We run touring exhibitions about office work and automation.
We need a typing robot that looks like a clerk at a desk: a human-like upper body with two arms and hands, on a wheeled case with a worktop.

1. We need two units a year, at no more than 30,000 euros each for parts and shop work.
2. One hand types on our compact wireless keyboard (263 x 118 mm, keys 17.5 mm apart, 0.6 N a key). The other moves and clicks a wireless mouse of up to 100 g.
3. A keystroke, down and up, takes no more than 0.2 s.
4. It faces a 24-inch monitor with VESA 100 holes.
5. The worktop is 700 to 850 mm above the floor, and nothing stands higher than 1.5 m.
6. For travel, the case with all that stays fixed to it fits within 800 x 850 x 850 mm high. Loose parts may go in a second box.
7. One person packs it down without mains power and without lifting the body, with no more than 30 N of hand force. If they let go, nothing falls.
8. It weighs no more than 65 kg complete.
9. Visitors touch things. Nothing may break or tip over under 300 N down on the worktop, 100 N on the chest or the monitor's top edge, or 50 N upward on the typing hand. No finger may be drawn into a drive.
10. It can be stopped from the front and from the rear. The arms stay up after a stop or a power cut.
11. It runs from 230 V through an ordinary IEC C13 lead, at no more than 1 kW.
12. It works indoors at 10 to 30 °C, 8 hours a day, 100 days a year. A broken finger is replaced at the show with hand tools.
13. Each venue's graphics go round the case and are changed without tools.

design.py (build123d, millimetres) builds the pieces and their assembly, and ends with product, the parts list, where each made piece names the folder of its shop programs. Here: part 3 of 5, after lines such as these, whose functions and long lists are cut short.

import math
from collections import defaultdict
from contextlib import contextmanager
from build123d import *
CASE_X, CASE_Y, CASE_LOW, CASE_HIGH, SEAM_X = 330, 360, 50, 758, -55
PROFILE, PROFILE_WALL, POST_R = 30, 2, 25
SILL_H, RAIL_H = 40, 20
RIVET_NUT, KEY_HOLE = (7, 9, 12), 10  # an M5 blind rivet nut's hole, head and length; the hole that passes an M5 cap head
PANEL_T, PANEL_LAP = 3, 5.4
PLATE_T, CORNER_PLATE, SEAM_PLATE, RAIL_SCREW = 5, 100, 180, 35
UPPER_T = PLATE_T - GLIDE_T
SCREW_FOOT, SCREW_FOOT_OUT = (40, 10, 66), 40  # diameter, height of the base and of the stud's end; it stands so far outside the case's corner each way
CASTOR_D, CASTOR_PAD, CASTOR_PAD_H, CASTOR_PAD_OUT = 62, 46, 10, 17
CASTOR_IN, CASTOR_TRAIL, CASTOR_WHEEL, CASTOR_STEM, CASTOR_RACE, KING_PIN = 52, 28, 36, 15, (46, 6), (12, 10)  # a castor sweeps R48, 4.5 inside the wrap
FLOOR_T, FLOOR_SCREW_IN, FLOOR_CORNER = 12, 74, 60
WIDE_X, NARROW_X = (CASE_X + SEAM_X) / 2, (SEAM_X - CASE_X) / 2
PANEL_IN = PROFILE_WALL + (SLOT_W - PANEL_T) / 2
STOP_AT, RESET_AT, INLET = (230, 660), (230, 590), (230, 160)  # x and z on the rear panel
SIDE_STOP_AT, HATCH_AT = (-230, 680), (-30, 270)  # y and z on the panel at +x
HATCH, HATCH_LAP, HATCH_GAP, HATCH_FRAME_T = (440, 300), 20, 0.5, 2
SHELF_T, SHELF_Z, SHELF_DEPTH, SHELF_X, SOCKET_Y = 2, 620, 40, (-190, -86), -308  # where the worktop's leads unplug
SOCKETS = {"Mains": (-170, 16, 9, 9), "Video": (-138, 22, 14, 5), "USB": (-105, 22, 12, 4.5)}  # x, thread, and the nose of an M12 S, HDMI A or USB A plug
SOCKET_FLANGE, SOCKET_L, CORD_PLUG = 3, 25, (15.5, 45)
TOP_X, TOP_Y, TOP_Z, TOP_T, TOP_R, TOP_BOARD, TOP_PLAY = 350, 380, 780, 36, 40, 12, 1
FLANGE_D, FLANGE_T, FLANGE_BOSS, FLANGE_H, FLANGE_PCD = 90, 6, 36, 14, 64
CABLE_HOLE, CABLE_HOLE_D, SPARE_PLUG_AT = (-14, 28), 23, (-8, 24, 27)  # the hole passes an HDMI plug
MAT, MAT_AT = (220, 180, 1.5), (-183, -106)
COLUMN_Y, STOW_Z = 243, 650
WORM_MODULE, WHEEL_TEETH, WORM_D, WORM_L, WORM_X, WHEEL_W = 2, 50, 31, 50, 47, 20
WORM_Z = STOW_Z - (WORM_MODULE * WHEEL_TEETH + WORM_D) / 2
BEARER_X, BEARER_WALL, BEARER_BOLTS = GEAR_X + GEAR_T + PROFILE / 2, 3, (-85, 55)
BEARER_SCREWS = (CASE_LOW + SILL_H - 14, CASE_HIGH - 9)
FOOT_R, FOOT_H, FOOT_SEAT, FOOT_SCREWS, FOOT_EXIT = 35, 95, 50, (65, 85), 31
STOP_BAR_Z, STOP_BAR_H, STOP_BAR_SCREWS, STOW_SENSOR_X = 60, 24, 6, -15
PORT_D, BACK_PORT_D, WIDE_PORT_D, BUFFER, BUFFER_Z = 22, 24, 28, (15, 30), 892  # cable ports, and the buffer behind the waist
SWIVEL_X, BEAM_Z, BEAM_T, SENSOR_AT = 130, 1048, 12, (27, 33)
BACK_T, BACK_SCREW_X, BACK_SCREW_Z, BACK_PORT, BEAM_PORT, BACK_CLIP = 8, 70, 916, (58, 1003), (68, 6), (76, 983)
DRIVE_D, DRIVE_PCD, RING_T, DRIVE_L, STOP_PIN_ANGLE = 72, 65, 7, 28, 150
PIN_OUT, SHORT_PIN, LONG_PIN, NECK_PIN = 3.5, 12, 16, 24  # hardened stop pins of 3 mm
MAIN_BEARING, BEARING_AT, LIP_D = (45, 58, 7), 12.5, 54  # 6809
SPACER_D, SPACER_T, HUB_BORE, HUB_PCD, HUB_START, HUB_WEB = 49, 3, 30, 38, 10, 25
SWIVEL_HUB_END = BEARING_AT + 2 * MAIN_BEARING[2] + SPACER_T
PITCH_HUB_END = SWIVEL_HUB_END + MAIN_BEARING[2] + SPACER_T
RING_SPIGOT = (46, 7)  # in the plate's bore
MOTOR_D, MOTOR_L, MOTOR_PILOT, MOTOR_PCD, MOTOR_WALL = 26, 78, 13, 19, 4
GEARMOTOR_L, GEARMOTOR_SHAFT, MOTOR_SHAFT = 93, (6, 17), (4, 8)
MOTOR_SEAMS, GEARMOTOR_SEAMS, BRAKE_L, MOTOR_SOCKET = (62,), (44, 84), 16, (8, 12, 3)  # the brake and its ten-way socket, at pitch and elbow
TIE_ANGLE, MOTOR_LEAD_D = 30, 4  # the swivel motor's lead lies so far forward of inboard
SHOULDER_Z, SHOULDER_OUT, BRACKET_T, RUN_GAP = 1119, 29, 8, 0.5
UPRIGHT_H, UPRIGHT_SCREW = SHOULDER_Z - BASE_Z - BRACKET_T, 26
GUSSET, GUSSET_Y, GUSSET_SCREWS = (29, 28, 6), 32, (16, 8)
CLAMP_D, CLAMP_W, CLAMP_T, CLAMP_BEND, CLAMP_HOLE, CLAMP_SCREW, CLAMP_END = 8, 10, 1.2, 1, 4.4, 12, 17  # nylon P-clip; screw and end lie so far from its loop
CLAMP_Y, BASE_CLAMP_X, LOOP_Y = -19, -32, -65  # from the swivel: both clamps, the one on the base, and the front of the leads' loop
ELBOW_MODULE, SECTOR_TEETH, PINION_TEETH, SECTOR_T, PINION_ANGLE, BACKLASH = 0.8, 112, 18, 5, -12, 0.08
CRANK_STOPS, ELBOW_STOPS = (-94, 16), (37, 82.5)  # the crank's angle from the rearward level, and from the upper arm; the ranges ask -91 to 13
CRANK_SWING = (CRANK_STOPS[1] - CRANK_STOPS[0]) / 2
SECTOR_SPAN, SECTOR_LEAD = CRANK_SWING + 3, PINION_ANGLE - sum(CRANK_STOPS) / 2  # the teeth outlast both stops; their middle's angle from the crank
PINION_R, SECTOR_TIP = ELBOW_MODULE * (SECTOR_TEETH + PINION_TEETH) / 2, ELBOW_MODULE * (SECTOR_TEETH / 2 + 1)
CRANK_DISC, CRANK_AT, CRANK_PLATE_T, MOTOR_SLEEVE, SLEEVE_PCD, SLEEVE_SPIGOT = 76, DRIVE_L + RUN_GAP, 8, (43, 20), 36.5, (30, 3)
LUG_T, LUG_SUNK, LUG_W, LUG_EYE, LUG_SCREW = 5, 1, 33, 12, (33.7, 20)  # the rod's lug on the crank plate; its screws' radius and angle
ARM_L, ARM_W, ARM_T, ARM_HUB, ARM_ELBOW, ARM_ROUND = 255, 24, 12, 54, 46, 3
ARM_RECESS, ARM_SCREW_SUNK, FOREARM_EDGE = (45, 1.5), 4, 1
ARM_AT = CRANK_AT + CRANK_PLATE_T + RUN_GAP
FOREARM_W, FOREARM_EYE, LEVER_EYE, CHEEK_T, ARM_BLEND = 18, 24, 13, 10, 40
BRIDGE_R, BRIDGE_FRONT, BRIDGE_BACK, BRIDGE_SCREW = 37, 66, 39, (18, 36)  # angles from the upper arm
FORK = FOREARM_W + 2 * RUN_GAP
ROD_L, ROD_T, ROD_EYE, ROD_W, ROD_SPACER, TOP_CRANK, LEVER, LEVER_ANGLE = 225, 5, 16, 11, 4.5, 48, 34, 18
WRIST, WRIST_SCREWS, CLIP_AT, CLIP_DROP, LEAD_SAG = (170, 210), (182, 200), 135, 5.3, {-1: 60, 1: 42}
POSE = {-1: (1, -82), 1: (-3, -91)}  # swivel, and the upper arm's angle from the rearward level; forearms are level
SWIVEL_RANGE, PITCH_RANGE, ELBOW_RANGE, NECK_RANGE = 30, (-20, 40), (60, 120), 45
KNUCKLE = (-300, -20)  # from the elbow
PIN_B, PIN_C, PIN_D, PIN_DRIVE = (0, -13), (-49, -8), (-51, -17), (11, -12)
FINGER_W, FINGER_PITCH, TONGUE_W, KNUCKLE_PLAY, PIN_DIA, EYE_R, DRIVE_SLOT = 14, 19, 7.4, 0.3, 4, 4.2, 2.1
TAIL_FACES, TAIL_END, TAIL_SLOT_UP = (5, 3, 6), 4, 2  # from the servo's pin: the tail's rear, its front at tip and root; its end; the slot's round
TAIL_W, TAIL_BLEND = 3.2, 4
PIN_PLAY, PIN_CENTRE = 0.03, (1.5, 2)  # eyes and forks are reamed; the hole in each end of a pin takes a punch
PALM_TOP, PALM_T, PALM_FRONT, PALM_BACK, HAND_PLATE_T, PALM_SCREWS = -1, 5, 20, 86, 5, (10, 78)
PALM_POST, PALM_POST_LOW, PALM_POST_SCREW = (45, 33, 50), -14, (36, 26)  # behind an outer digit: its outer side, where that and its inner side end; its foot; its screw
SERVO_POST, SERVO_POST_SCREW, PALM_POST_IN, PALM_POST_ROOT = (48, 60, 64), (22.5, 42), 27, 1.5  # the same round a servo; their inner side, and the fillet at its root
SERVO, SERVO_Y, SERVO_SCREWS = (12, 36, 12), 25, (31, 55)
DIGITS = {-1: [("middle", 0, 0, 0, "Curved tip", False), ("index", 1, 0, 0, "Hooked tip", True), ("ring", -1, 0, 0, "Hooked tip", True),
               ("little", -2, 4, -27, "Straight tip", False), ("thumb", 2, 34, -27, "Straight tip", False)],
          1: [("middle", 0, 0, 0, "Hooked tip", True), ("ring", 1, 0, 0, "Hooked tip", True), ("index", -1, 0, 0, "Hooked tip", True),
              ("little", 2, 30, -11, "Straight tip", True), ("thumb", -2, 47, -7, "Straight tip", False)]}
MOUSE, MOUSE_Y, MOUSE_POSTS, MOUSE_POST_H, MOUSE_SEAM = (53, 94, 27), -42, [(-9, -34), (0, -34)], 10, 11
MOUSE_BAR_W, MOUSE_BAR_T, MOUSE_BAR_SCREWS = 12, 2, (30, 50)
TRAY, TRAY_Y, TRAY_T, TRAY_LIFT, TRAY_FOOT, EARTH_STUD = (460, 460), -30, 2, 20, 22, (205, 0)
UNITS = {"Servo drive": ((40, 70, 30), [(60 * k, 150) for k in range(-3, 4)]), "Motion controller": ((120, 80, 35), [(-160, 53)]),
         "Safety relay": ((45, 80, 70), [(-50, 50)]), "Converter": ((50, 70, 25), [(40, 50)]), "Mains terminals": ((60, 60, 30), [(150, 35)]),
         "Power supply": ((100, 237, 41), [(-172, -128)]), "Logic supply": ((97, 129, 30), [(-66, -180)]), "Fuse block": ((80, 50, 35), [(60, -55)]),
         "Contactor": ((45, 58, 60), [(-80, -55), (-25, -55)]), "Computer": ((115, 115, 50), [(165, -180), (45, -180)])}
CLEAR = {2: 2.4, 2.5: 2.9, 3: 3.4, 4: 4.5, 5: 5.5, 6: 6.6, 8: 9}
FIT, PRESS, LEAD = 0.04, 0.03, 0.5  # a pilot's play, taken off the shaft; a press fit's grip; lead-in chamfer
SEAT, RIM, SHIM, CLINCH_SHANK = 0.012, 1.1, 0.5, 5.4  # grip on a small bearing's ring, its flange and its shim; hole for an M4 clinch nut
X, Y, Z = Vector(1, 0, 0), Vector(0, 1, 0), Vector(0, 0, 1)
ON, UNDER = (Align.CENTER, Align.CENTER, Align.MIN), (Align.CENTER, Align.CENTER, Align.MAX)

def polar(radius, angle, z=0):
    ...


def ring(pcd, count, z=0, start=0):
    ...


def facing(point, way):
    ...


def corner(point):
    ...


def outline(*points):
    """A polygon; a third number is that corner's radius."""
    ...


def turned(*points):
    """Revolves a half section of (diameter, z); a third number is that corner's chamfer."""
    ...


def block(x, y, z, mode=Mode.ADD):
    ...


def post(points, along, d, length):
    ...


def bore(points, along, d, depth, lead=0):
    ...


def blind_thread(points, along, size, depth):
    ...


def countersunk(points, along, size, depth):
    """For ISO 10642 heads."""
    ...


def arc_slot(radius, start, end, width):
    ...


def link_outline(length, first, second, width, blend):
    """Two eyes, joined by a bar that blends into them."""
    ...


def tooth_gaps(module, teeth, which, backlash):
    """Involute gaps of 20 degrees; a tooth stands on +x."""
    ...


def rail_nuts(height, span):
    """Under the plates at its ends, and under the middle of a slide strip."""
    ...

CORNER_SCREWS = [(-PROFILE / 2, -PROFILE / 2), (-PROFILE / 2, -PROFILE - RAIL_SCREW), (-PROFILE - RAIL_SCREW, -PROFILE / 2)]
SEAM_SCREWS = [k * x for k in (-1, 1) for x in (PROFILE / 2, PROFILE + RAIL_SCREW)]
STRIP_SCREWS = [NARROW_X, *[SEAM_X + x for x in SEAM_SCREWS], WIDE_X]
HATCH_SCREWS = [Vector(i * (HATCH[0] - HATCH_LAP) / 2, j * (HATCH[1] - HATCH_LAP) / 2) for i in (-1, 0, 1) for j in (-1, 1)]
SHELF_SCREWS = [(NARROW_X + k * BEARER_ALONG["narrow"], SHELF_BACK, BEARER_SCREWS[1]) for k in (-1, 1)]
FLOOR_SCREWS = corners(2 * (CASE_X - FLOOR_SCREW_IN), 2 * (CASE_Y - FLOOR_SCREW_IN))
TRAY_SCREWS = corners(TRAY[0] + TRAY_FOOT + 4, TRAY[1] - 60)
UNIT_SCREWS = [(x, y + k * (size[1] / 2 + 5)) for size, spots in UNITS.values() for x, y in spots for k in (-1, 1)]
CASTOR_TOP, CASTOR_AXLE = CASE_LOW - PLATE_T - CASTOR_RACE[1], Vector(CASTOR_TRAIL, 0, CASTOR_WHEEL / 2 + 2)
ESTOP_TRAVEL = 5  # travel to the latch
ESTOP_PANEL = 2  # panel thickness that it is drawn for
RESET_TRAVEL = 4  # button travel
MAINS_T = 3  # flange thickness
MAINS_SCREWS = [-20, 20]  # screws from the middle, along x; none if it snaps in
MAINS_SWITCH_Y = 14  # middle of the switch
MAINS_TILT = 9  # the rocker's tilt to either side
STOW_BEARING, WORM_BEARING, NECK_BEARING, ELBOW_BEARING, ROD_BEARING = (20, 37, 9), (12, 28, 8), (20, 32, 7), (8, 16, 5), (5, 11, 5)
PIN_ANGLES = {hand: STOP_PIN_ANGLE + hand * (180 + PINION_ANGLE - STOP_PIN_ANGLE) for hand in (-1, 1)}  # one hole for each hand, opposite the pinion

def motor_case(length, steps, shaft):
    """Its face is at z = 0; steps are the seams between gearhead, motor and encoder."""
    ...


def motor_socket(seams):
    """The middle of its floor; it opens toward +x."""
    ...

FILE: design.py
def braked_motor(length, seams, shaft):
    """The brake lies between motor and encoder. One keyed socket, sunk in its side, serves all three."""
    (w, long, deep), at = MOTOR_SOCKET, motor_socket(seams)
    with BuildPart() as motor:
        add(motor_case(length + BRAKE_L, [*seams, seams[-1] + BRAKE_L], shaft))
        with BuildSketch(Plane.YZ.offset(at.X)), Locations((0, at.Z)):
            Trapezoid(long, w, 80, rotation=90)
        extrude(amount=deep, mode=Mode.SUBTRACT)
    return motor.part


def make_pitch_motor():
    return braked_motor(MOTOR_L, MOTOR_SEAMS, MOTOR_SHAFT[0])


def make_elbow_motor():
    return braked_motor(GEARMOTOR_L, GEARMOTOR_SEAMS, GEARMOTOR_SHAFT[0])


def make_motor_tape():
    with BuildPart() as tape_ring:
        turned((MOTOR_D, 0), (MOTOR_D + 0.6, 0), (MOTOR_D + 0.6, 13), (MOTOR_D, 13))
    return tape_ring.part


TIED_LEAD = MOTOR_D / 2 + MOTOR_LEAD_D / 2 + 0.4


def make_motor_tie():
    """Round the motor and its lead, which lies on +x."""
    slope = math.degrees(math.acos((MOTOR_D - MOTOR_LEAD_D) / 2 / TIED_LEAD))
    with BuildPart() as tie:
        for grow, mode in ((1, Mode.ADD), (0, Mode.SUBTRACT)):
            with BuildSketch():
                with BuildLine():
                    large = CenterArc((0, 0), MOTOR_D / 2 + grow, slope, 360 - 2 * slope)
                    small = CenterArc((TIED_LEAD, 0), MOTOR_LEAD_D / 2 + grow, -slope, 2 * slope)
                    Line(large @ 1, small @ 0)
                    Line(small @ 1, large @ 0)
                make_face()
            extrude(amount=3, mode=mode)
        block((TIED_LEAD + MOTOR_LEAD_D / 2 + 0.3, TIED_LEAD + MOTOR_LEAD_D / 2 + 4), (-2.2, 2.2), (-0.5, 3.5))
    return tie.part


SENSOR_L, SENSOR_PITCH, SENSOR_GAP = 40, 0.5, 0.5  # the gap is set on the thread


def make_sensor():
    """An M5 inductive barrel; its face is at z = 0."""
    with BuildPart() as sensor:
        turned((0, 0), (5, 0, 0.3), (5, -SENSOR_L + 1), (3.5, -SENSOR_L + 1), (3.5, -SENSOR_L - 3), (0, -SENSOR_L - 3))
    return sensor.part


# ---------------------------------------------------------------- arm

UPRIGHT_X = SHOULDER_OUT - BRACKET_T / 2
GUSSET_X = SHOULDER_OUT - BRACKET_T
SWIVEL_SLOT = [180 + PIN_ANGLES[1] - STOP_PIN_ANGLE + s * (SWIVEL_RANGE + 3) for s in (-1, 1)]


def make_shoulder_base():
    """About the swivel; x points outboard."""
    with BuildPart() as base:
        with BuildSketch():
            Circle(DRIVE_D / 2)
            add(outline((0, -DRIVE_D / 2), (SHOULDER_OUT, -DRIVE_D / 2, 1), (SHOULDER_OUT, DRIVE_D / 2, 1), (0, DRIVE_D / 2)))
            with Locations((SHOULDER_OUT, 0)):
                Rectangle(DRIVE_D, DRIVE_D, align=(Align.MIN, Align.CENTER), mode=Mode.SUBTRACT)
        extrude(amount=BRACKET_T)
        bore([(0, 0, 0)], Z, SPACER_D, SWIVEL_HUB_END - DRIVE_L - RUN_GAP)
        bore([(0, 0, 0)], Z, HUB_BORE - 6, BRACKET_T)
        bore(ring(HUB_PCD, 6, 0, 30), Z, CLEAR[2.5], BRACKET_T)
        bore([(BASE_CLAMP_X + CLAMP_SCREW, s * CLAMP_Y, 0) for s in (-1, 1)], Z, 4, BRACKET_T)  # for the leads' clamp, one for each hand
        extrude(arc_slot(DRIVE_PCD / 2, *SWIVEL_SLOT, 3.6), amount=4, dir=Z, mode=Mode.SUBTRACT)
        countersunk([(UPRIGHT_X, s * UPRIGHT_SCREW, 0) for s in (-1, 1)], Z, 3, BRACKET_T)
        countersunk([(GUSSET_X - GUSSET_SCREWS[0], s * GUSSET_Y, 0) for s in (-1, 1)], Z, 3, BRACKET_T)
    return base.part


def make_shoulder_upright():
    """About the pitch axis; x points to the rear."""
    r, motor, t = DRIVE_D / 2, polar(PINION_R, PINION_ANGLE), BRACKET_T
    with BuildPart() as upright:
        with BuildSketch(Plane.XY.offset(-t / 2)):
            with BuildLine():
                slope = PINION_ANGLE + math.degrees(math.acos((r - MOTOR_SLEEVE[0] / 2) / PINION_R))
                lobe = CenterArc(motor, MOTOR_SLEEVE[0] / 2, -82, slope + 82)
                crown = CenterArc((0, 0), r, slope, 180 - slope)
                Line(lobe @ 1, crown @ 0)
                Polyline(crown @ 1, (-r, -UPRIGHT_H), (r, -UPRIGHT_H), lobe @ 0)
            make_face()
        extrude(amount=t)
        for side in (-1, 1):
            bore([Z * side * t / 2], -Z * side, RING_SPIGOT[0], t, LEAD)
        bore(ring(DRIVE_PCD, 6, t / 2), -Z, CLEAR[3], t)
        bore([motor + Z * t / 2], -Z, SLEEVE_SPIGOT[0], t)
        bore([motor + p for p in ring(SLEEVE_PCD, 3, t / 2, PINION_ANGLE)], -Z, CLEAR[3], t)
        bore([(s * GUSSET_Y, GUSSET_SCREWS[1] - UPRIGHT_H, t / 2) for s in (-1, 1)], -Z, CLEAR[3], t)
        blind_thread([(s * UPRIGHT_SCREW, -UPRIGHT_H, 0) for s in (-1, 1)], Y, 3, 9)
    return upright.part


def make_gusset():
    long, high, t = GUSSET
    with BuildPart() as gusset:
        extrude(outline((0, 0), (long, 0), (long, 3), (3, high), (0, high)), amount=t / 2, both=True)
        blind_thread([(GUSSET_SCREWS[0], 0, 0)], Y, 3, 5.5)
        blind_thread([(0, GUSSET_SCREWS[1], 0)], X, 3, 7.5)
    return gusset.part


SLEEVE_FLOOR = MOTOR_SLEEVE[1] - MOTOR_WALL
SLEEVE_FLAT = PINION_R - DRIVE_D / 2 - RUN_GAP
GUARD_BORE, GUARD_T, GUARD_WALL, GUARD_GAP, GUARD_SPAN = 24.4, 2, 1.2, 0.4, 85
GUARD_SCREWS = [polar(SLEEVE_PCD / 2, a, MOTOR_SLEEVE[1]) for a in (-60, 60)]


def make_motor_sleeve():
    """Its spigot in the upright sets the gears' centres; its flat clears the drive."""
    (d, high), spigot, low = MOTOR_SLEEVE, SLEEVE_SPIGOT[0] - FIT, -SLEEVE_SPIGOT[1]
    with BuildPart() as sleeve:
        turned((MOTOR_D + 1, low, 0.3), (spigot, low, LEAD), (spigot, 0), (d, 0, LEAD), (d, high, LEAD), (MOTOR_PILOT, high), (MOTOR_PILOT, SLEEVE_FLOOR), (MOTOR_D + 1, SLEEVE_FLOOR))
        block((-d, -SLEEVE_FLAT), (-d, d), (0, high), Mode.SUBTRACT)
        blind_thread(ring(SLEEVE_PCD, 3), Z, 3, 9)
        bore(ring(MOTOR_PCD, 4, high, 45), -Z, CLEAR[2.5], MOTOR_WALL)
        blind_thread(GUARD_SCREWS, -Z, 2.5, 7)
    return sleeve.part


def make_pinion_guard():
    """About the pitch axis; x points to the pinion. A channel round the sector's teeth, faired into a cup round the pinion."""
    seat, (low, high), motor = MOTOR_SLEEVE[1], (PINION_FACE[0] - GUARD_GAP, PINION_FACE[1] + GUARD_GAP), X * PINION_R
    rim, cup = SECTOR_TIP + GUARD_GAP + GUARD_WALL, GUARD_BORE / 2 + GUARD_WALL
    fair = math.degrees(math.acos((rim - cup) / PINION_R))
    with BuildPart() as guard:  # keeps fingers out of the mesh; at the ends of travel up to 30 degrees of the sector's teeth still leave it
        with BuildSketch(Plane.XY.offset(low - GUARD_WALL)):
            with BuildLine():
                nose = CenterArc(motor, cup, -fair, 2 * fair)
                for side in (-1, 1):
                    wing = CenterArc((0, 0), rim, side * fair, side * (GUARD_SPAN - fair))
                    Line(nose @ (side > 0), wing @ 0)
                    Line(wing @ 1, (0, 0))
            make_face()
        extrude(amount=high - low + 2 * GUARD_WALL)
        for radius, top in ((cup, low), (MOTOR_SLEEVE[0] / 2, seat + GUARD_T)):
            post([motor + Z * seat], Z, 2 * radius, top - seat)
        block((0, PINION_R), (-cup, cup), (seat, low))
        bore([motor + Z * seat], Z, GUARD_BORE, high - seat)
        block((0, PINION_R), (-GUARD_BORE / 2, GUARD_BORE / 2), (seat, high), Mode.SUBTRACT)
        for radius, start, end in ((DRIVE_D / 2, seat, low), (SECTOR_TIP, low, high), (CRANK_DISC / 2, high, high + GUARD_WALL)):
            bore([Z * start], Z, 2 * (radius + GUARD_GAP), end - start)
        bore([motor + p for p in GUARD_SCREWS], Z, CLEAR[2.5], GUARD_T)
    return guard.part


PINION_HUB, PINION_HUB_D, PINION_FACE = CRANK_AT - 6, 12, (CRANK_AT, CRANK_AT + SECTOR_T)


def pinion_blank():
    d, tip = PINION_HUB_D, ELBOW_MODULE * (PINION_TEETH + 2)
    with BuildPart() as blank:
        turned((GEARMOTOR_SHAFT[0], PINION_HUB, 0.3), (d, PINION_HUB, 0.3), (d, PINION_FACE[0]), (tip, PINION_FACE[0]), (tip, PINION_FACE[1]), (GEARMOTOR_SHAFT[0], PINION_FACE[1]))
        bore([(d / 2, 0, PINION_HUB + 3)], -X, 3, d / 2)
    return blank.part


def make_pinion():
    with BuildPart() as pinion:
        add(pinion_blank())
        extrude([Pos(Z=PINION_FACE[0]) * gap for gap in tooth_gaps(ELBOW_MODULE, PINION_TEETH, range(PINION_TEETH), BACKLASH)], amount=SECTOR_T, dir=Z, mode=Mode.SUBTRACT)
    return pinion.part


SECTOR_GAPS = round(SECTOR_SPAN * SECTOR_TEETH / 360) + 1
LUG_SEAT, LUG_HOLES = CRANK_PLATE_T - LUG_SUNK, [polar(LUG_SCREW[0], s * LUG_SCREW[1]) for s in (-1, 1)]

def sector_blank():
    """x points to the middle of the teeth; it serves either arm."""
    r, t = CRANK_DISC / 2, CRANK_PLATE_T
    span = (SECTOR_GAPS - 0.5) * 360 / SECTOR_TEETH
    ramp = span + math.degrees(math.acos(r / SECTOR_TIP))
    with BuildPart() as blank:
        with BuildSketch():
            with BuildLine():
                rim = CenterArc((0, 0), SECTOR_TIP, -span, 2 * span)
                disc = CenterArc((0, 0), r, ramp, 360 - 2 * ramp)
                Line(rim @ 1, disc @ 0)
                Line(disc @ 1, rim @ 0)
            make_face()
        extrude(amount=SECTOR_T)
        post([Z * SECTOR_T], Z, CRANK_DISC, t - SECTOR_T)
        bore([(0, 0, t)], -Z, MAIN_BEARING[1] - PRESS, MAIN_BEARING[2], 0.3)
        bore([(0, 0, t)], -Z, LIP_D, t)
        block((0, r), (-LUG_W / 2, LUG_W / 2), (LUG_SEAT, t), Mode.SUBTRACT)
        bore(LUG_HOLES, Z, 3, LUG_SEAT)
        elbow = [SECTOR_LEAD + angle for angle in ELBOW_STOPS]
        for start, end in (elbow, (-elbow[1], -elbow[0]), (180 - CRANK_SWING, 180 + CRANK_SWING)):  # stops of the elbow and of the plate itself
            extrude(arc_slot(DRIVE_PCD / 2, start, end, 3.6), amount=t, dir=Z, mode=Mode.SUBTRACT)
    return blank.part


def make_crank_plate():
    with BuildPart() as plate:
        add(sector_blank())
        extrude(tooth_gaps(ELBOW_MODULE, SECTOR_TEETH, range(-SECTOR_GAPS - 1, SECTOR_GAPS + 1), BACKLASH), amount=SECTOR_T, dir=Z, mode=Mode.SUBTRACT)
    return plate.part


def make_crank_lug():
    """Keyed into the crank plate's face, it carries the rod's pivot over the guard; it is turned over for the other arm."""
    r, w, inner, pivot = CRANK_DISC / 2, (LUG_W - FIT) / 2, MAIN_BEARING[1] / 2 + 0.4, polar(TOP_CRANK, -SECTOR_LEAD)
    with BuildPart() as lug:
        with BuildSketch(Plane.XY.offset(-LUG_T / 2)):
            with BuildLine():
                eye = CenterArc(pivot, LUG_EYE / 2, -180, 200)
                FilletPolyline(eye @ 1, (r - 4, w), (inner - 2, w), (inner - 2, -w), (r - 1.2, -w), eye @ 0, radius=2.2)
            make_face()
            Circle(inner, mode=Mode.SUBTRACT)
        extrude(amount=LUG_T, dir=Z)
        bore([p - Z * LUG_T / 2 for p in LUG_HOLES], Z, CLEAR[3], LUG_T)
        bore([pivot - Z * LUG_T / 2], Z, 5, LUG_T)
    return lug.part


ELBOW_PIN_SEAT = 6


def make_upper_arm():
    t = ARM_T
    with BuildPart() as arm:
        extrude(link_outline(ARM_L, ARM_HUB, ARM_ELBOW, ARM_W, ARM_BLEND), amount=t)
        fillet(edges().group_by(Axis.Z)[-1], ARM_ROUND)
        bore([(0, 0, t)], -Z, *ARM_RECESS)
        bore([(0, 0, t - ARM_RECESS[1])], -Z, HUB_BORE, t, 1)
        bore([(0, 0, 0)], Z, SPACER_D, PITCH_HUB_END - ARM_AT)
        bore(ring(HUB_PCD, 6, t, 30), -Z, CLEAR[2.5], t)
        bore(ring(HUB_PCD, 6, t, 30), -Z, 5, ARM_SCREW_SUNK)
        bore([(DRIVE_PCD / 2, 0, 0)], Z, 3 - PRESS, SHORT_PIN - PIN_OUT + 0.7)
        bore([(ARM_L, 0, 0)], Z, ELBOW_BEARING[0], ELBOW_PIN_SEAT, 0.3)
        countersunk([(ARM_L, 0, t)], -Z, 4, t)
        blind_thread([X * ARM_L - polar(BRIDGE_SCREW[0], s * BRIDGE_SCREW[1]) for s in (-1, 1)], Z, 4, 6.5)
    return arm.part


def elbow_cheek(side):
    """About the elbow; x points up the arm. The bridge clears the forearm in front and its lever behind."""
    r, top, clear = ARM_ELBOW / 2, CHEEK_T + FORK, FOREARM_EYE / 2 + 0.8
    edge = lambda angle: polar(clear / math.cos(math.radians(angle - BRIDGE_BACK)), side * angle)
    keep = [edge(BRIDGE_FRONT), polar(2 * r, side * BRIDGE_FRONT), X * 3 * r, edge(-37)]
    with BuildPart() as cheek:
        with BuildSketch(Plane.XY.offset(CHEEK_T)):
            add(link_outline(ARM_L, ARM_ELBOW, ARM_HUB, ARM_W, ARM_BLEND))
            add(outline(*[tuple(p)[:2] for p in keep[::-side]]), mode=Mode.INTERSECT)
        extrude(amount=FORK)
        with BuildPart(mode=Mode.INTERSECT):
            turned((0, 0), (2 * r, 0), (2 * r, top - 2 - BRIDGE_R + r), (2 * BRIDGE_R, top - 2), (2 * BRIDGE_R, top), (0, top))
        turned((0, 0), (2 * r, 0, 0.5), (2 * r, CHEEK_T), (0, CHEEK_T))
        bore([(0, 0, 0)], Z, ELBOW_BEARING[0], CHEEK_T, 0.3)
        bore([polar(BRIDGE_SCREW[0], side * BRIDGE_SCREW[1])], Z, CLEAR[4], top)
        bore([polar(BRIDGE_SCREW[0], side * BRIDGE_SCREW[1])], Z, 7.5, 4.5)
    return cheek.part


def make_right_elbow_cheek():
    return elbow_cheek(-1)


def make_left_elbow_cheek():
    return elbow_cheek(1)


def make_elbow_pin():
    end = CHEEK_T + FORK + ELBOW_PIN_SEAT
    with BuildPart() as pin:
        turned((0, -2.5), (14, -2.5, LEAD), (14, 0), (ELBOW_BEARING[0], 0), (ELBOW_BEARING[0], end, LEAD), (0, end))
        blind_thread([(0, 0, end)], -Z, 4, 8)
    return pin.part


WRIST_SEAT = KNUCKLE[1] + PALM_TOP


def make_forearm():
    """About the elbow; x points to the rear."""
    w, r, lever = FOREARM_W / 2, FOREARM_EYE / 2, polar(LEVER, LEVER_ANGLE)
    above, below = (math.degrees(math.acos((d - LEVER_EYE) / 2 / LEVER)) for d in (FOREARM_EYE, ARM_ELBOW))
    with BuildPart() as forearm:
        with BuildSketch():
            with BuildLine():
                boss = CenterArc((0, 0), r, LEVER_ANGLE + above, 180 - LEVER_ANGLE - above)
                eye = CenterArc(lever, LEVER_EYE / 2, LEVER_ANGLE - below, above + below)
                heel = CenterArc((0, 0), ARM_ELBOW / 2, -87, 87 + LEVER_ANGLE - below)
                Line(eye @ 1, boss @ 0)
                Line(heel @ 1, eye @ 0)
                blend = TangentArc(boss @ 1, (-r - 8, -8), tangent=boss % 1)
                Polyline(blend @ 1, (12 - WRIST[0], WRIST_SEAT + HAND_PLATE_T), (2 - WRIST[0], WRIST_SEAT), (-WRIST[1], WRIST_SEAT), (-WRIST[1], WRIST_SEAT - 9), (-WRIST[0], WRIST_SEAT - 10), heel @ 0)
            make_face()
            fillet(corner((2 - WRIST[0], WRIST_SEAT)), 7)
        extrude(amount=w, both=True)
        chamfer(edges().group_by(Axis.Z)[0] + edges().group_by(Axis.Z)[-1], FOREARM_EDGE)
        bore([(0, 0, w)], -Z, ELBOW_BEARING[1] - SEAT, 2 * w)
        for side in (-1, 1):
            bore([(0, 0, side * w)], -Z * side, ELBOW_BEARING[1] + 2.4, RIM)
        bore([lever + Z * w], -Z, 5, 2 * w)
        bore([(-x, WRIST_SEAT, 0) for x in WRIST_SCREWS], -Y, 4, 12)
    return forearm.part


def make_rod():
    with BuildPart() as rod:
        extrude(link_outline(ROD_L, ROD_EYE, ROD_EYE, ROD_W, 30), amount=ROD_T)
        bore([(0, 0, ROD_T), (ROD_L, 0, ROD_T)], -Z, ROD_BEARING[1] - SEAT, ROD_T, 0.3)
    return rod.part


def make_rod_spacer():
    with BuildPart() as spacer:
        turned((5.1, 0), (8, 0), (8, ROD_SPACER, 0.3), (5.1, ROD_SPACER))
    return spacer.part


def shim_ring(d, outer, t):
    with BuildPart() as shim:
        turned((d, 0), (outer, 0), (outer, t), (d, t))
    return shim.part


# ---------------------------------------------------------------- hand

def side_view(shape, width):
    """Extrudes a shape drawn in y and z to a width."""
    extrude(Plane.YZ * shape, amount=width / 2, both=True)


def pin_holes(points, d, x=0):
    bore([(x - FINGER_W / 2, *p) for p in points], X, d, FINGER_W)


def eyes(*points):
    with BuildSketch() as sketch:
        with Locations(*points):
            Circle(EYE_R)
    return sketch.sketch


def make_upper_link():
    """Its forked tail takes the servo's pin, in a slot that ends in a full round just past the pin's travel."""
    (y, z), (rear, tip, root) = PIN_DRIVE, TAIL_FACES
    with BuildPart() as link:
        side_view(eyes((0, 0), PIN_C), TONGUE_W)
        side_view(outline((0, 4), (PIN_C[0], PIN_C[1] + 4), (PIN_C[0], PIN_C[1] - 2), (0, -4)), TONGUE_W)
        with BuildSketch(Plane.XZ.offset(7)):
            with Locations((0, 0.5)):
                RectangleRounded(FINGER_W - 1, 10, 2)
        with BuildSketch(Plane.XZ.offset(-PIN_C[0] - 9)):
            with Locations((0, PIN_C[1] + 3)):
                RectangleRounded(FINGER_W - 4, 6, 2)
        loft()
        for side in (-1, 1):  # the flanks' recesses
            extrude(Plane.YZ.offset(side * (TONGUE_W / 2 + 0.5)) * outline((-10, 3), (-34, -2.8), (-10, -3)), amount=FINGER_W / 2, dir=X * side, mode=Mode.SUBTRACT)
        side_view(outline((0, 4), (y + rear, 0, TAIL_BLEND), (y + rear, z - TAIL_END), (y - tip, z - TAIL_END), (y - root, z / 2, TAIL_BLEND), (0, -4)), TAIL_W)
        with BuildSketch(Plane.YZ):
            with Locations((y, z - TAIL_END)):
                SlotCenterToCenter(2 * (TAIL_END + TAIL_SLOT_UP), DRIVE_SLOT, rotation=90)
        extrude(amount=TAIL_W, both=True, mode=Mode.SUBTRACT)
        pin_holes([(0, 0), PIN_C], PIN_DIA + PIN_PLAY)
    return link.part


def make_lower_link():
    a, b = Vector(PIN_B), Vector(PIN_D)
    along = lambda share, up: tuple(a + (b - a) * share + Y * up)[:2]
    with BuildPart() as link:
        side_view(eyes(PIN_B, PIN_D), TONGUE_W)
        side_view(outline(along(0, 2.5), along(1, 2.5), along(1, -2.5), along(0, -2.5)), TONGUE_W)
        side_view(outline(along(0.14, 2), along(0.82, 2), along(0.82, -3.5), along(0.14, -3.5)), FINGER_W - 1)
        pin_holes([PIN_B, PIN_D], PIN_DIA + PIN_PLAY)
    return link.part


def fingertip(points, narrow, blend):
    """A fork for the two links, and the tip, which narrows to that width; its edges are rounded by the blend."""
    w, reach, root = FINGER_W / 2, min(p[0] for p in points) - 1, PIN_D[0] - 6
    with BuildPart() as tip:
        side_view(outline((PIN_C[0] + 5, PIN_C[1] + 4, 3), *points, (PIN_D[0] + 5, PIN_D[1] - 4.8, 4)), FINGER_W)
        for side in (-1, 1):
            with BuildSketch() as flank:
                with BuildLine():
                    taper = TangentArc((side * w, root), (side * narrow / 2, reach), tangent=-Y)
                    Polyline(taper @ 1, (side * (w + 1), reach), (side * (w + 1), root), taper @ 0)
                make_face()
            extrude(flank.sketch, amount=60, both=True, mode=Mode.SUBTRACT)
        fillet([e for e in edges() if (e @ 0).X * (e @ 1).X > 0 and abs((e @ 0).Y - root) + abs((e @ 1).Y - root) > 0.01], blend)
        block((-TONGUE_W / 2 - KNUCKLE_PLAY, TONGUE_W / 2 + KNUCKLE_PLAY), (PIN_D[0] - EYE_R - 1.2, 0), (-30, 10), Mode.SUBTRACT)
        pin_holes([PIN_C, PIN_D], PIN_DIA - PRESS)
    return tip.part


def make_hooked_tip():
    return fingertip([(-60, 0, 6), (-92, -12, 10), (-89, -43, 2.5), (-80, -43, 2.5), (-77, -25, 6)], 12, 1.2)


def make_curved_tip():
    return fingertip([(-60, 0, 6), (-90, -17, 24), (-95, -43, 4), (-84, -43, 4), (-74, -25, 14)], 11, 2)


def make_straight_tip():
    return fingertip([(-60, 1, 4), (-90, -15, 20), (-101, -30, 4), (-84, -31, 8)], 7, 2)


def brass_pin(length):
    """From ground rod. It is pressed into its forks and runs in the links' eyes; a punch drives it out again."""
    with BuildPart() as pin:
        turned((0, -length / 2), (PIN_DIA, -length / 2, 0.3), (PIN_DIA, length / 2, 0.3), (0, length / 2))
        for end in (-1, 1):
            bore([Z * end * length / 2], -Z * end, *PIN_CENTRE)
    return pin.part


def make_finger_pin():
    return brass_pin(FINGER_W)


def make_knuckle_pin():
    return brass_pin(2 * FINGER_PITCH + FINGER_W)


MOUSE_BAR_Z = TOP_Z + MAT[2] + MOUSE[2] + MOUSE_POST_H - round(SHOULDER_Z + ARM_L * math.sin(math.radians(POSE[-1][1])) + KNUCKLE[1], 2)
MOUSE_BAR_HOLES = [(0, y) for y in MOUSE_BAR_SCREWS]


def outer_digits(side):
    """Thumb and little finger: their side of the hand, set back, drop, and whether they are driven."""
    return sorted((k / abs(k), back, drop, driven) for _, k, back, drop, _, driven in DIGITS[side] if drop)


def post_corners(s, back, driven):
    """A post's outer corners and its tail."""
    x, outer, inner = SERVO_POST if driven else PALM_POST
    return [(s * x, back + PALM_FRONT), (s * x, back + outer, 4), (s * PALM_POST_IN, back + inner)]


def post_screw(s, back, drop, driven):
    """Where it bears: under the post, or beside it where a servo lies."""
    x, y = SERVO_POST_SCREW if driven else PALM_POST_SCREW
    return Vector(s * x, back + y, PALM_TOP - PALM_T if driven else drop + PALM_POST_LOW)


def hand_outline(side, front, heel):
    """Palm and hand plate reach out over both posts; heel is the rest of each half."""
    halves, w = [], 1.5 * FINGER_PITCH
    for s, back, _, driven in outer_digits(side):
        notch = [(s * w, front), (s * w, back + PALM_FRONT, 3)] if back + PALM_FRONT > front else []
        halves.append([*notch, *post_corners(s, back, driven), *[(s * x, *rest) for x, *rest in heel]])
    return outline(*halves[1], *halves[0][::-1])


def palm(side):
    """Each outer digit stands on a post that joins the palm by 30 x 5 or more and is screwed to the hand plate: 20 N at its tip give 12 MPa at most."""
    gap, low = TONGUE_W / 2 + KNUCKLE_PLAY, PALM_TOP - PALM_T
    with BuildPart() as body:
        extrude(Pos(Z=low) * hand_outline(side, PALM_FRONT, [(16, PALM_BACK, 2)]), amount=PALM_T, dir=Z)
        for s, y, z, driven in outer_digits(side):
            plan, front, foot, x, r = post_corners(s, y, driven), y + PALM_FRONT, z + PALM_POST_LOW, s * PALM_POST_IN, PALM_POST_ROOT
            heel, tail = plan[1][1], plan[2][1]
            extrude(Pos(Z=low) * outline((x, front), *plan), amount=low - foot, dir=-Z)
            extrude(Plane.YZ.offset(x) * outline((heel, foot), (tail, foot), (tail, low - 2 * r)), amount=FINGER_PITCH + 2, dir=X * s, mode=Mode.SUBTRACT)
            root = outline((x, low - 2 * r), (x, low, r), (x - s * 2 * r, low), (x - s * 2 * r, PALM_TOP), (x + s, PALM_TOP), (x + s, low - 2 * r))
            extrude(Plane.XZ.offset(-front) * root, amount=tail - front - 2 * r, dir=Y)
            bore([post_screw(s, y, z, driven)], Z, CLEAR[3], -foot)
        for _, k, y, z, _, driven in DIGITS[side]:
            x = k * FINGER_PITCH
            if z and driven:  # room for the servo and its rod
                for width, start in ((SERVO[0] / 2 + KNUCKLE_PLAY, SERVO_Y - KNUCKLE_PLAY), (gap, PALM_FRONT)):
                    block((x - width, x + width), (y + start, y + SERVO_POST[2]), (z + PALM_POST_LOW, z + low), Mode.SUBTRACT)
            knuckle = outline((-5.5, 6, 5), (8, 6, 4), (PALM_FRONT + 3, PALM_TOP), (PALM_FRONT + 3, low), (PALM_FRONT - 3, PIN_B[1] - 5.5, 3), (-5.5, PIN_B[1] - 5.5, 5))
            for a, b in ((-FINGER_W / 2, -gap), (gap, FINGER_W / 2)):
                extrude(Pos(x + a, y, z) * (Plane.YZ * knuckle), amount=b - a, dir=X)
            pin_holes([(y, z), (y + PIN_B[0], z + PIN_B[1])], PIN_DIA - PRESS, x)
            if driven:
                bore([(x, y + s, PALM_TOP) for s in SERVO_SCREWS], -Z, CLEAR[2], PALM_T - z)
                bore([(x, y + s, PALM_TOP) for s in SERVO_SCREWS], -Z, 4.4, 2.4 - z)
        bore([(s * PALM_SCREWS[0], PALM_SCREWS[1], PALM_TOP) for s in (-1, 1)], -Z, CLEAR[3], PALM_T)
        if side < 0:
            block((-MOUSE_BAR_W / 2, MOUSE_BAR_W / 2), (MOUSE_BAR_SCREWS[0] - 6, MOUSE_BAR_SCREWS[1] + 6), (MOUSE_BAR_Z + MOUSE_BAR_T, PALM_TOP))
            bore([(x, y, PALM_TOP) for x, y in MOUSE_BAR_HOLES], -Z, CLEAR[3], 40)
    return body.part


def make_mouse_palm():
    return palm(-1)


def make_key_palm():
    return palm(1)


def hand_plate(side):
    back, w = -KNUCKLE[0] - WRIST[0] - 0.5, FOREARM_W / 2
    with BuildPart() as plate:
        extrude(hand_outline(side, PALM_FRONT + 4, [(w, back - 22, 20), (w, back, 1)]), amount=HAND_PLATE_T, dir=Z)
        countersunk([(0, -KNUCKLE[0] - x, HAND_PLATE_T) for x in WRIST_SCREWS], -Z, 4, HAND_PLATE_T)
        screwed = [(s * PALM_SCREWS[0], PALM_SCREWS[1]) for s in (-1, 1)] + [tuple(post_screw(*digit))[:2] for digit in outer_digits(side)]
        bore(screwed + MOUSE_BAR_HOLES * (side < 0), Z, 3, HAND_PLATE_T)
    return plate.part


def make_mouse_hand_plate():
    return hand_plate(-1)


def make_key_hand_plate():
    return hand_plate(1)


def make_mouse_bar():
    (x, y), w, back = MOUSE_POSTS[0], MOUSE_BAR_W / 2, MOUSE_BAR_SCREWS[1] + 6
    with BuildPart() as bar:
        extrude(outline((-w, back, 3), (w, back, 3), (w, y - 5, 3), (x - 4, y - 5, 3), (x - 4, y + 5, 5), (-w, y + 20, 10)), amount=MOUSE_BAR_T, dir=Z)
        bore([*MOUSE_BAR_HOLES, *MOUSE_POSTS], Z, CLEAR[3], MOUSE_BAR_T)
    return bar.part


def make_lead_clip():
    with BuildPart() as clip:
        Box(12, 10, 1.5, align=UNDER)
        post([(0, -2, -CLIP_DROP)], Y, 9.6, 4)
        bore([(0, -2, -CLIP_DROP)], Y, 7.6, 4)
    return clip.part


CLAMP_AXIS, CLAMP_SEAT = CLAMP_D / 2 + CLAMP_T, 2 * CLAMP_T + 0.2


def make_lead_clamp():
    """Its loop lies along y, and its legs point to +x."""
    r, bend, upper = (CLAMP_D + CLAMP_T) / 2, CLAMP_BEND + CLAMP_T / 2, CLAMP_SEAT - CLAMP_T / 2
    fall = math.degrees(math.asin((CLAMP_AXIS - upper - bend) / (r + bend)))
    knee = polar(r + bend, fall).X
    with BuildPart() as band:
        with BuildLine(Plane.XZ) as path:
            Line((CLAMP_END, CLAMP_T / 2), (0, CLAMP_T / 2))
            CenterArc((0, CLAMP_AXIS), r, -90, -270 - fall)
            CenterArc((knee, upper + bend), bend, 180 - fall, 90 + fall)
            Line((knee, upper), (CLAMP_END, upper))
        with BuildSketch(Plane((CLAMP_END, 0, CLAMP_T / 2), x_dir=Y, z_dir=-X)):
            Rectangle(CLAMP_W, CLAMP_T)
        sweep(path=path.line)
        bore([X * CLAMP_SCREW], Z, CLAMP_HOLE, CLAMP_SEAT)
        fillet(edges().filter_by(Axis.Z).group_by(Axis.X)[-1], 0.4 * CLAMP_W)
    return band.part


def make_finger_servo():
    w, long, high = SERVO
    with BuildPart() as case:
        with BuildSketch(Plane.XZ.offset(-SERVO_Y)):
            with Locations((0, PIN_DRIVE[1])):
                RectangleRounded(w, high, 2)
        extrude(amount=-long)
        bore([(0, SERVO_Y, PIN_DRIVE[1])], Y, 4.1, 18)
        bore([(0, y, PIN_DRIVE[1] + high / 2) for y in SERVO_SCREWS], -Z, 2, 3.8)
    return case.part


def make_finger_servo_rod():
    y, z = PIN_DRIVE
    with BuildPart() as rod:
        block((-3.5, 3.5), (y - 2.5, y + 8), (z - 2.5, z + 2.5))
        block((-1.9, 1.9), (y - 3, y + 6), (z - 3, z + 3), Mode.SUBTRACT)
        post([(-3.5, y, z)], X, 2, 7)
        post([(0, y + 8, z)], Y, 4, 18)
    return rod.part


# ---------------------------------------------------------------- standard parts

def inner_ring(size):
    d, outer, w = size
    with BuildPart() as body:
        turned((d, 0, 0.2), (d + (outer - d) * 0.32, 0), (d + (outer - d) * 0.32, w), (d, w, 0.2))
    return body.part


def outer_ring(size, flange=False):
    """With its two seals, which lie back from the faces."""
    d, outer, w = size
    gap, lip = d + (outer - d) * 0.32 + 0.1, d + (outer - d) * 0.68
    rim = [(outer + 2, 0), (outer + 2, RIM), (outer, RIM)] if flange else [(outer, 0, 0.2)]
    with BuildPart() as body:
        turned((gap, 0.3), (lip, 0.3), (lip, 0), *rim, (outer, w, 0.2), (lip, w), (lip, w - 0.3), (gap, w - 0.3))
    return body.part


CAP_HEAD = {2: (3.8, 1.5), 2.5: (4.5, 2), 3: (5.5, 2.5), 4: (7, 3), 5: (8.5, 4), 6: (10, 5)}  # ISO 4762: head, key
LOW_KEY = {2: 0.9, 3: 2, 4: 2.5, 5: 3, 8: 5}


def socket(top, across, depth):
    with BuildSketch(Plane.XY.offset(top)) as hexagon:
        RegularPolygon(across / 2, 6, major_radius=False)
    extrude(hexagon.sketch, amount=-depth, mode=Mode.SUBTRACT)


def make_screw(kind, d, length):
    tip = [(d, -length, 0.12 * d), (0, -length)]
    with BuildPart() as screw:
        if kind == "Cap":
            turned((0, d), (CAP_HEAD[d][0], d, 0.08 * d), (CAP_HEAD[d][0], 0), (d, 0), *tip)
            socket(d, CAP_HEAD[d][1], 0.55 * d)
        elif kind == "Countersunk":
            turned((0, 0), (2.24 * d, 0), (d, -0.62 * d), *tip)
            socket(0, LOW_KEY[d], 0.44 * d)
        elif kind == "Button":
            turned((0, 0.55 * d), (0.8 * d, 0.55 * d), (1.45 * d, 0.38 * d), (1.9 * d, 0.08 * d), (1.9 * d, 0), (d, 0), *tip)
            socket(0.55 * d, LOW_KEY[d], 0.35 * d)
        elif kind == "Tapping":
            turned((0, 0.75 * d), (1.93 * d, 0.75 * d, 0.35 * d), (1.93 * d, 0), (d, 0), (d, -length + 0.7 * d), (0.2 * d, -length), (0, -length))
            block((-0.4, 0.4), (-d / 2, d / 2), (0.3 * d, d), Mode.SUBTRACT)
            block((-d / 2, d / 2), (-0.4, 0.4), (0.3 * d, d), Mode.SUBTRACT)
        else:
            turned((0, 0), (d, 0), *tip)
            socket(0, d / 2, 0.5 * d)
    return screw.part


def hexagon(across, high, thread):
    with BuildPart() as nut:
        with BuildSketch():
            RegularPolygon(across / 2, 6, major_radius=False)
            Circle(thread / 2, mode=Mode.SUBTRACT)
        extrude(amount=high)
    return nut.part


def make_clinch_nut():
    with BuildPart() as nut:
        turned((4, -0.9), (CLINCH_SHANK, -0.9), (CLINCH_SHANK, 0), (7.9, 0), (7.9, 2), (4, 2))
    return nut.part


def make_rivet_nut():
    """Its head is flush at z = 0. The collar that setting folds behind the wall is left out"""
    d, head, length = RIVET_NUT
    with BuildPart() as nut:
        turned((5.6, 0), (head, 0), (d + PRESS, (d - head) / 2), (d + PRESS, -length, 0.3), (5, -length), (5, -length / 2), (5.6, -length / 2))
    return nut.part


def make_earth_lug():
    with BuildPart() as lug:
        extrude(link_outline(10, 10, 5, 4, 1), amount=0.8)
        post([(8, 0, 2.4)], X, 4.8, 9)
        bore([(0, 0, 0)], Z, 5.3, 1)
    return lug.part


def make_lock_washer():
    with BuildPart() as washer:
        with BuildSketch():
            Circle(5)
            Circle(2.65, mode=Mode.SUBTRACT)
            with PolarLocations(5, 10):
                Circle(0.7, mode=Mode.SUBTRACT)
        extrude(amount=0.5)
    return washer.part


GROMMETS = {"Cable bush": (CABLE_HOLE_D, FLANGE_T + TOP_BOARD + PLATE_T - 0.2), "Column grommet": (PORT_D, 9), "Back grommet": (BACK_PORT_D, BACK_T), "Wide grommet": (WIDE_PORT_D, BEAM_T)}


def sleeve_grommet(d, length):
    with BuildPart() as bush:
        turned((d - 1.6, -length), (d + 0.3, -length, 0.3), (d + 0.3, 0), (d + 2.4, 0), (d + 2.4, 0.8, 0.3), (d - 1.6, 0.8))
    return bush.part


def make_waist_buffer():
    with BuildPart() as buffer:
        turned((0, -10), (4, -10, 0.4), (4, 0), (BUFFER[0], 0), (*BUFFER, 1), (0, BUFFER[1]))
    return buffer.part


def make_washer():
    return shim_ring(5.3, 10, 1)


def standoff(high):
    with BuildPart() as body:
        add(hexagon(5.5, high, 3))
        post([(0, 0, -6)], Z, 3, 7)
    return body.part


def dowel(d, length):
    with BuildPart() as pin:
        turned((0, 0), (d, 0, 0.1 * d), (d, length, 0.1 * d), (0, length))
    return pin.part


TERMINAL_H = 8


def unit_case(name):
    w, long, high = UNITS[name][0]
    with BuildPart() as case:
        with BuildSketch():
            RectangleRounded(w, long + 20, 3)
        extrude(amount=2)
        with BuildSketch():
            RectangleRounded(w, long, 3)
        extrude(amount=high)
        block((-w / 2 + 4, w / 2 - 4), (long / 2 - 16, long / 2 - 4), (high, high + TERMINAL_H))
        with Locations((0, -8, high)), GridLocations(7, 0, int(w / 7) - 1, 1):
            Box(2.5, long - 32, 3, mode=Mode.SUBTRACT)  # vents
        bore([(0, k * (long / 2 + 5), 0) for k in (-1, 1)], Z, CLEAR[4], 2)
    return case.part


# ---------------------------------------------------------------- assembly

places, bodies, steps = defaultdict(list), defaultdict(list, frame=[]), [[]]
joins, joints, loops, couples, drives, tools, cables = [], [], [], [], [], [], []
SCREW_STANDARD = {"Cap": "ISO4762 M", "Countersunk": "ISO10642 M", "Button": "ISO7380 M", "Set": "ISO4026 M", "Tapping": "TAPPING "}
screw_pieces = {}


def numbers(vector):
    return [round(v, 5) + 0.0 for v in Vector(vector)]


def way(frame, direction=Z):
    return (frame * Pos(direction)).position - frame.position


def spot(frame, *point):
    return (frame * Pos(Vector(*point))).position


def laid(origin, x, z):
    return Location(Plane(Vector(origin), x_dir=x, z_dir=z))


def put(piece, place, body):
    places[piece].append(place)
    bodies[body].append(f"{piece}-{len(places[piece])}")
    return bodies[body][-1]


def step(copies, direction=None, travel=60):
    steps[-1].append({"put": copies} | ({} if direction is None else {"from": numbers(direction), "travel": travel}))
    return copies


def fit(piece, place, body, direction=None, travel=60):
    return step([put(piece, place, body)], direction, travel)[0]


def by_way(*legs):
    """The last step's way, from its place outward."""
    steps[-1][-1] = {"put": steps[-1][-1]["put"], "path": [numbers(leg) for leg in legs]}


@contextmanager
def group(name, direction, travel):
    steps.append([])
    yield
    steps[-2].append({"group": name, "steps": steps.pop()})
    step(["@" + name], direction, travel)


def screws(kind, d, length, frame, points, out, body, travel=None):
    """Screws whose heads bear at these points of a frame, and face that way. All those in drives, arms and hands get medium thread locker."""
    piece = f"{kind} screw {'M' * (kind != 'Tapping')}{d}x{length}"
    screw_pieces[piece] = {"bought": f"{SCREW_STANDARD[kind]}{d}x{length}", "finish": "blackened steel" if kind == "Cap" and d < 3 else "stainless steel"}  # the black ones are class 12.9
    return step([put(piece, frame * facing(p, out), body) for p in points], way(frame, out), travel or length + 5)


def bearing(name, place, outer, inner, direction, travel=30, preload=0):
    return step([put(f"{name} bearing outer", place * Pos(Z=preload), outer), put(f"{name} bearing inner", place, inner)], direction, travel)


def rivet_nuts(host, frame, points, out):
    joins.extend([nut, host, "crimp"] for nut in step([put("Rivet nut", frame * facing(p, out), "frame") for p in points], way(frame, out), 15))


def grommet(piece, place, host, body):
    joins.append([fit(piece, place, body, way(place), 30), host, "press"])


def hinge(name, on, moves, at, axis, limits=None, **words):
    joints.append({"name": name, "type": "hinge", "on": on, "moves": moves, "at": numbers(at), "axis": numbers(axis)} | ({"range": list(limits)} if limits else {}) | words)


def slide(name, on, moves, at, axis, limits, **words):
    hinge(name, on, moves, at, axis, limits, type="slide", **words)


WORLD = Location()
WALLS = [("side", -CASE_X + PROFILE / 2, 0, -X), ("side", CASE_X - PROFILE / 2, 0, X),
         *[(span, x, s * (CASE_Y - PROFILE / 2), Y * s) for s in (-1, 1) for span, x in (("narrow", NARROW_X), ("wide", WIDE_X))]]
CASE_CORNERS = [(i, j) for i in (-1, 1) for j in (-1, 1)]
TRAY_Z = CASE_LOW + FLOOR_T + TRAY_LIFT
REAR = laid((0, CASE_Y - PANEL_IN, 0), -X, Y)
TRAY_EARTH, FRAME_EARTH = laid((*EARTH_STUD, TRAY_Z), Y, Z), laid((2 * WIDE_X - BEARER_X, CASE_Y - PROFILE, BEARER_SCREWS[0]), Z, -Y)
SIDE = laid((CASE_X - PANEL_IN, 0, 0), Y, X)
INLET_CLIP, SHELF_CLIP = laid((215, 150, TRAY_Z), X, -Z), laid((SOCKETS["Mains"][0], PANEL_IN + PANEL_T - CASE_Y, 400), X, -Y)
PLUGS = {"Mains": "Cord plug", "Video": "Video plug", "USB": "Spare plug"}


def socket_frame(name):
    return Pos(SOCKETS[name][0], SOCKET_Y, SHELF_Z)


def plug_frame(name):
    return socket_frame(name) * Pos(Z=SOCKET_FLANGE) * Rot(X=180)


def frame_plates(z, up):
    """The plates on one end of the frame."""
    t = UPPER_T if up > 0 else PLATE_T
    for i, j in CASE_CORNERS:
        place = laid((i * CASE_X, j * CASE_Y, z), X * i if i * j * up > 0 else Y * j, Z * up)
        yield "Corner plate" if up > 0 else "Castor plate", place, [(x, y, t) for x, y in CORNER_SCREWS]
    for j in (-1, 1):
        piece, middle, holes = ("Slide strip", 0, STRIP_SCREWS) if up > 0 else ("Seam plate", SEAM_X, SEAM_SCREWS)
        yield piece, laid((middle, j * (CASE_Y - PROFILE / 2), z), X, Z * up), [(x, 0, t) for x in holes]


def command_device(name, place, body, stroke):
    out = way(place)
    step([put(f"{name} barrel", place, "frame"), put(f"{name} button", place, body)], out, 30)
    fit(f"{name} nut", place * Pos(Z=ESTOP_PANEL - PANEL_T), "frame", -out, 30)
    fit(f"{name} contacts", place, "frame", -out, 20)
    slide(body, "frame", body, place.position, -out, (0, stroke))


def build_service_panel(place):
    panel_copy = fit("Service panel", place, "frame")
    for name, (x, z), stroke in (("Stop", STOP_AT, ESTOP_TRAVEL), ("Reset", RESET_AT, RESET_TRAVEL)):
        command_device(name, REAR * Pos(-x, z), f"{name.lower()} button", stroke)
    inlet = REAR * Pos(-INLET[0], INLET[1])
    step([put("Mains inlet", inlet, "frame"), put("Mains rocker", inlet, "rocker")], Y, 40)
    hinge("mains switch", "frame", "rocker", spot(inlet, 0, MAINS_SWITCH_Y, MAINS_T - 1), Z, (0, 2 * MAINS_TILT))
    screws("Countersunk", 3, 10, inlet, [(x, 0, MAINS_T + 0.2) for x in MAINS_SCREWS], Z, "frame")
    step([put("Nut M3", inlet * facing((x, 0, -PANEL_T), -Z), "frame") for x in MAINS_SCREWS], -Y, 10)
    joins.append([fit("Inlet boot", inlet, "frame", -Y, 40), "Mains inlet-1", "press"])
    return panel_copy


def build_hatch_panel(place):
    panel_copy, back = fit("Hatch panel", place, "frame"), place * Pos(*HATCH_AT, -HATCH_FRAME_T)
    with group("hatch frame", -X, 20):
        frame = fit("Hatch frame", back, "frame")
        joins.extend([nut, frame, "press"] for nut in step([put("Clinch nut", back * facing(p, -Z), "frame") for p in HATCH_SCREWS], -X, 10))
    joins.append([frame, panel_copy, "glue"])
    command_device("Stop", SIDE * Pos(SIDE_STOP_AT), "side stop button", ESTOP_TRAVEL)
    return panel_copy

def build_rail(piece, place, height, span, direction, travel):
    with group(f"{piece.lower()} {len(places[piece]) + 1}", direction, travel):
        copy = fit(piece, place, "frame")
        rivet_nuts(copy, place, rail_nuts(height, span), -Y)
        if piece == "Wide rear sill":
            rivet_nuts(copy, FRAME_EARTH, [(0, 0, 0)], Z)


def build_socket_shelf():
    with group("socket shelf", Z, 180):
        rivet_nuts(fit("Socket shelf", WORLD, "frame"), WORLD, SHELF_SCREWS, -Y)
        for name, (_, thread, *_) in SOCKETS.items():
            fit(f"{name} socket", socket_frame(name), "frame", Z, 30)
            fit(f"Socket nut M{thread}", socket_frame(name) * facing(-Z * SHELF_T, -Z), "frame", -Z, 30)
    screws("Cap", 5, 16, WORLD, [Vector(p) - Y * PROFILE_WALL for p in SHELF_SCREWS], -Y, "frame", 50)


def earth_point(place, length):
    fit("Lock washer", place, "frame", way(place), 10)
    fit("Earth lug", place * Pos(Z=0.5), "frame", way(place), 10)
    screws("Button", 5, length, place, [Z * 1.3], Z, "frame")


def build_case():
    with group("frame", None, 0):
        step([put("Corner post", laid((i * (CASE_X - PROFILE / 2), j * (CASE_Y - PROFILE / 2), CASE_LOW), X * i if i == j else Y * j, Z), "frame") for i, j in CASE_CORNERS])
        for i, j in CASE_CORNERS:
            upright = i * j < 0
            fit("Stile", laid((SEAM_X + i * PROFILE / 2, j * (CASE_Y - PROFILE / 2), CASE_LOW if upright else CASE_HIGH), -X * i, Z if upright else -Z), "frame", Z, 750)
        for span, x, y, out in WALLS:
            build_rail(f"{span.capitalize()} {'rear ' * (out == Y)}sill", laid((x, y, CASE_LOW), out, out.cross(Z)), SILL_H, span, -Z, 60)
        for piece, place, holes in frame_plates(CASE_LOW, -1):
            fit(piece, place, "frame", -Z, 20)
            screws("Countersunk", 5, 16, place, holes, Z, "frame")
    for k, (i, j) in enumerate(CASE_CORNERS, 1):
        place = laid((i * (CASE_X - CASTOR_IN), j * (CASE_Y - CASTOR_IN), 0), (-i, -j, 0), Z)
        swivel, wheel, axle = f"castor {k}", f"castor wheel {k}", place * facing(CASTOR_AXLE, Y)
        # standing on its pad; the screw that lifts the pad is left out
        step([put("Castor stem", place, "frame"), put("Castor", place, swivel), put("Castor pad", place * Pos(X=-CASTOR_PAD_OUT), swivel), put("Castor wheel", axle, wheel)], -Z, 20)
        hinge(swivel, "frame", swivel, spot(place, Z * CASTOR_TOP), Z)
        hinge(wheel, swivel, wheel, axle.position, way(axle))
        fit("Nut M8", place * Pos(Z=CASE_LOW), "frame", Z, 20)
        foot = Pos(i * (CASE_X + SCREW_FOOT_OUT), j * (CASE_Y + SCREW_FOOT_OUT))
        fit("Screw foot", foot, "frame", -Z, 60)
        fit("Nut M8", foot * Pos(Z=CASE_LOW), "frame", Z, 20)
    floor = Pos(Z=CASE_LOW)
    fit("Floor", floor, "frame", Z, 750)
    step([put("Washer M5", floor * Pos(p + Z * FLOOR_T), "frame") for p in FLOOR_SCREWS], Z, 10)
    screws("Button", 5, 20, floor, [p + Z * (FLOOR_T + 1) for p in FLOOR_SCREWS], Z, "frame")
    tray = Pos(0, TRAY_Y, CASE_LOW + FLOOR_T)
    with group("electrics", Z, 750):
        tray_copy = fit("Tray", tray, "frame")
        nuts = step([put("Clinch nut", facing((x, y, TRAY_Z - TRAY_T), -Z), "frame") for x, y in UNIT_SCREWS], -Z, 10)
        joins.extend([nut, tray_copy, "press"] for nut in nuts)
        for name, (size, spots) in UNITS.items():
            for x, y in spots:
                fit(name, Pos(x, y, TRAY_Z), "frame", Z, 80)
                screws("Button", 4, 6, Pos(x, y, TRAY_Z), [(0, k * (size[1] / 2 + 5), 2) for k in (-1, 1)], Z, "frame")
        joins.append([fit("Lead clip", INLET_CLIP, "frame", Z, 10), tray_copy, "glue"])
        earth_point(TRAY_EARTH, 10)
        fit("Nut M5", TRAY_EARTH * facing(-Z * TRAY_T, -Z), "frame", -Z, 10)
    screws("Button", 5, 20, tray, [p + Z * TRAY_T for p in TRAY_SCREWS], Z, "frame")
    for piece, under in (("Washer M5", FLOOR_T), ("Nut M5", FLOOR_T + 1)):
        step([put(piece, tray * facing(p - Z * under, -Z), "frame") for p in TRAY_SCREWS], -Z, 15)
    earth_point(FRAME_EARTH, 14)
    panels = []
    for span, x, y, out in WALLS:
        face = Vector(x, y) + out * (PROFILE / 2 - PANEL_IN)
        if (span, out) == ("wide", Y):
            with group("service panel", Z, 700):
                panels.append(build_service_panel(laid(face, X, -Y)))
        elif out == X:
            with group("hatch panel", Z, 700):
                panels.append(build_hatch_panel(SIDE * Pos(Z=-PANEL_T)))
        else:
            panels.append(fit(f"{span.capitalize()} panel", laid(face - out * PANEL_T, Z.cross(out), out), "frame", Z, 700))
    for span, x, y, out in WALLS:
        build_rail(f"{span.capitalize()} rail", laid((x, y, CASE_HIGH), out, Z.cross(out)), RAIL_H, span, Z, 40)
    joins.append([fit("Lead clip", SHELF_CLIP, "frame"), panels[2], "glue"])
    by_way(Y * 60, Z * 400)
    build_socket_shelf()
    for piece, place, holes in frame_plates(CASE_HIGH, 1):
        plate = fit(piece, place, "frame", Z, 20)
        screws("Countersunk", 5, 16, place, holes, Z, "frame")
        sheet = "Corner glide" if piece == "Corner plate" else "Strip glide"
        joins.append([fit(sheet, place * Pos(Z=UPPER_T), "frame", Z, 10), plate, "glue"])
    hatch = SIDE * Pos(*HATCH_AT, -PANEL_T)
    fit("Hatch", hatch, "frame", X, 20)
    screws("Button", 4, 8, hatch, [p + Z * PANEL_T for p in HATCH_SCREWS], Z, "frame")
    return panels


STOW = laid((0, COLUMN_Y, STOW_Z), -Z, X)
WORM = laid((WORM_X, COLUMN_Y, WORM_Z), Z, Y)
COLUMN = Pos(Y=COLUMN_Y)
STOP_BAR = laid((0, COLUMN_Y + FOOT_R, STOW_Z + STOP_BAR_Z), X, -Y)
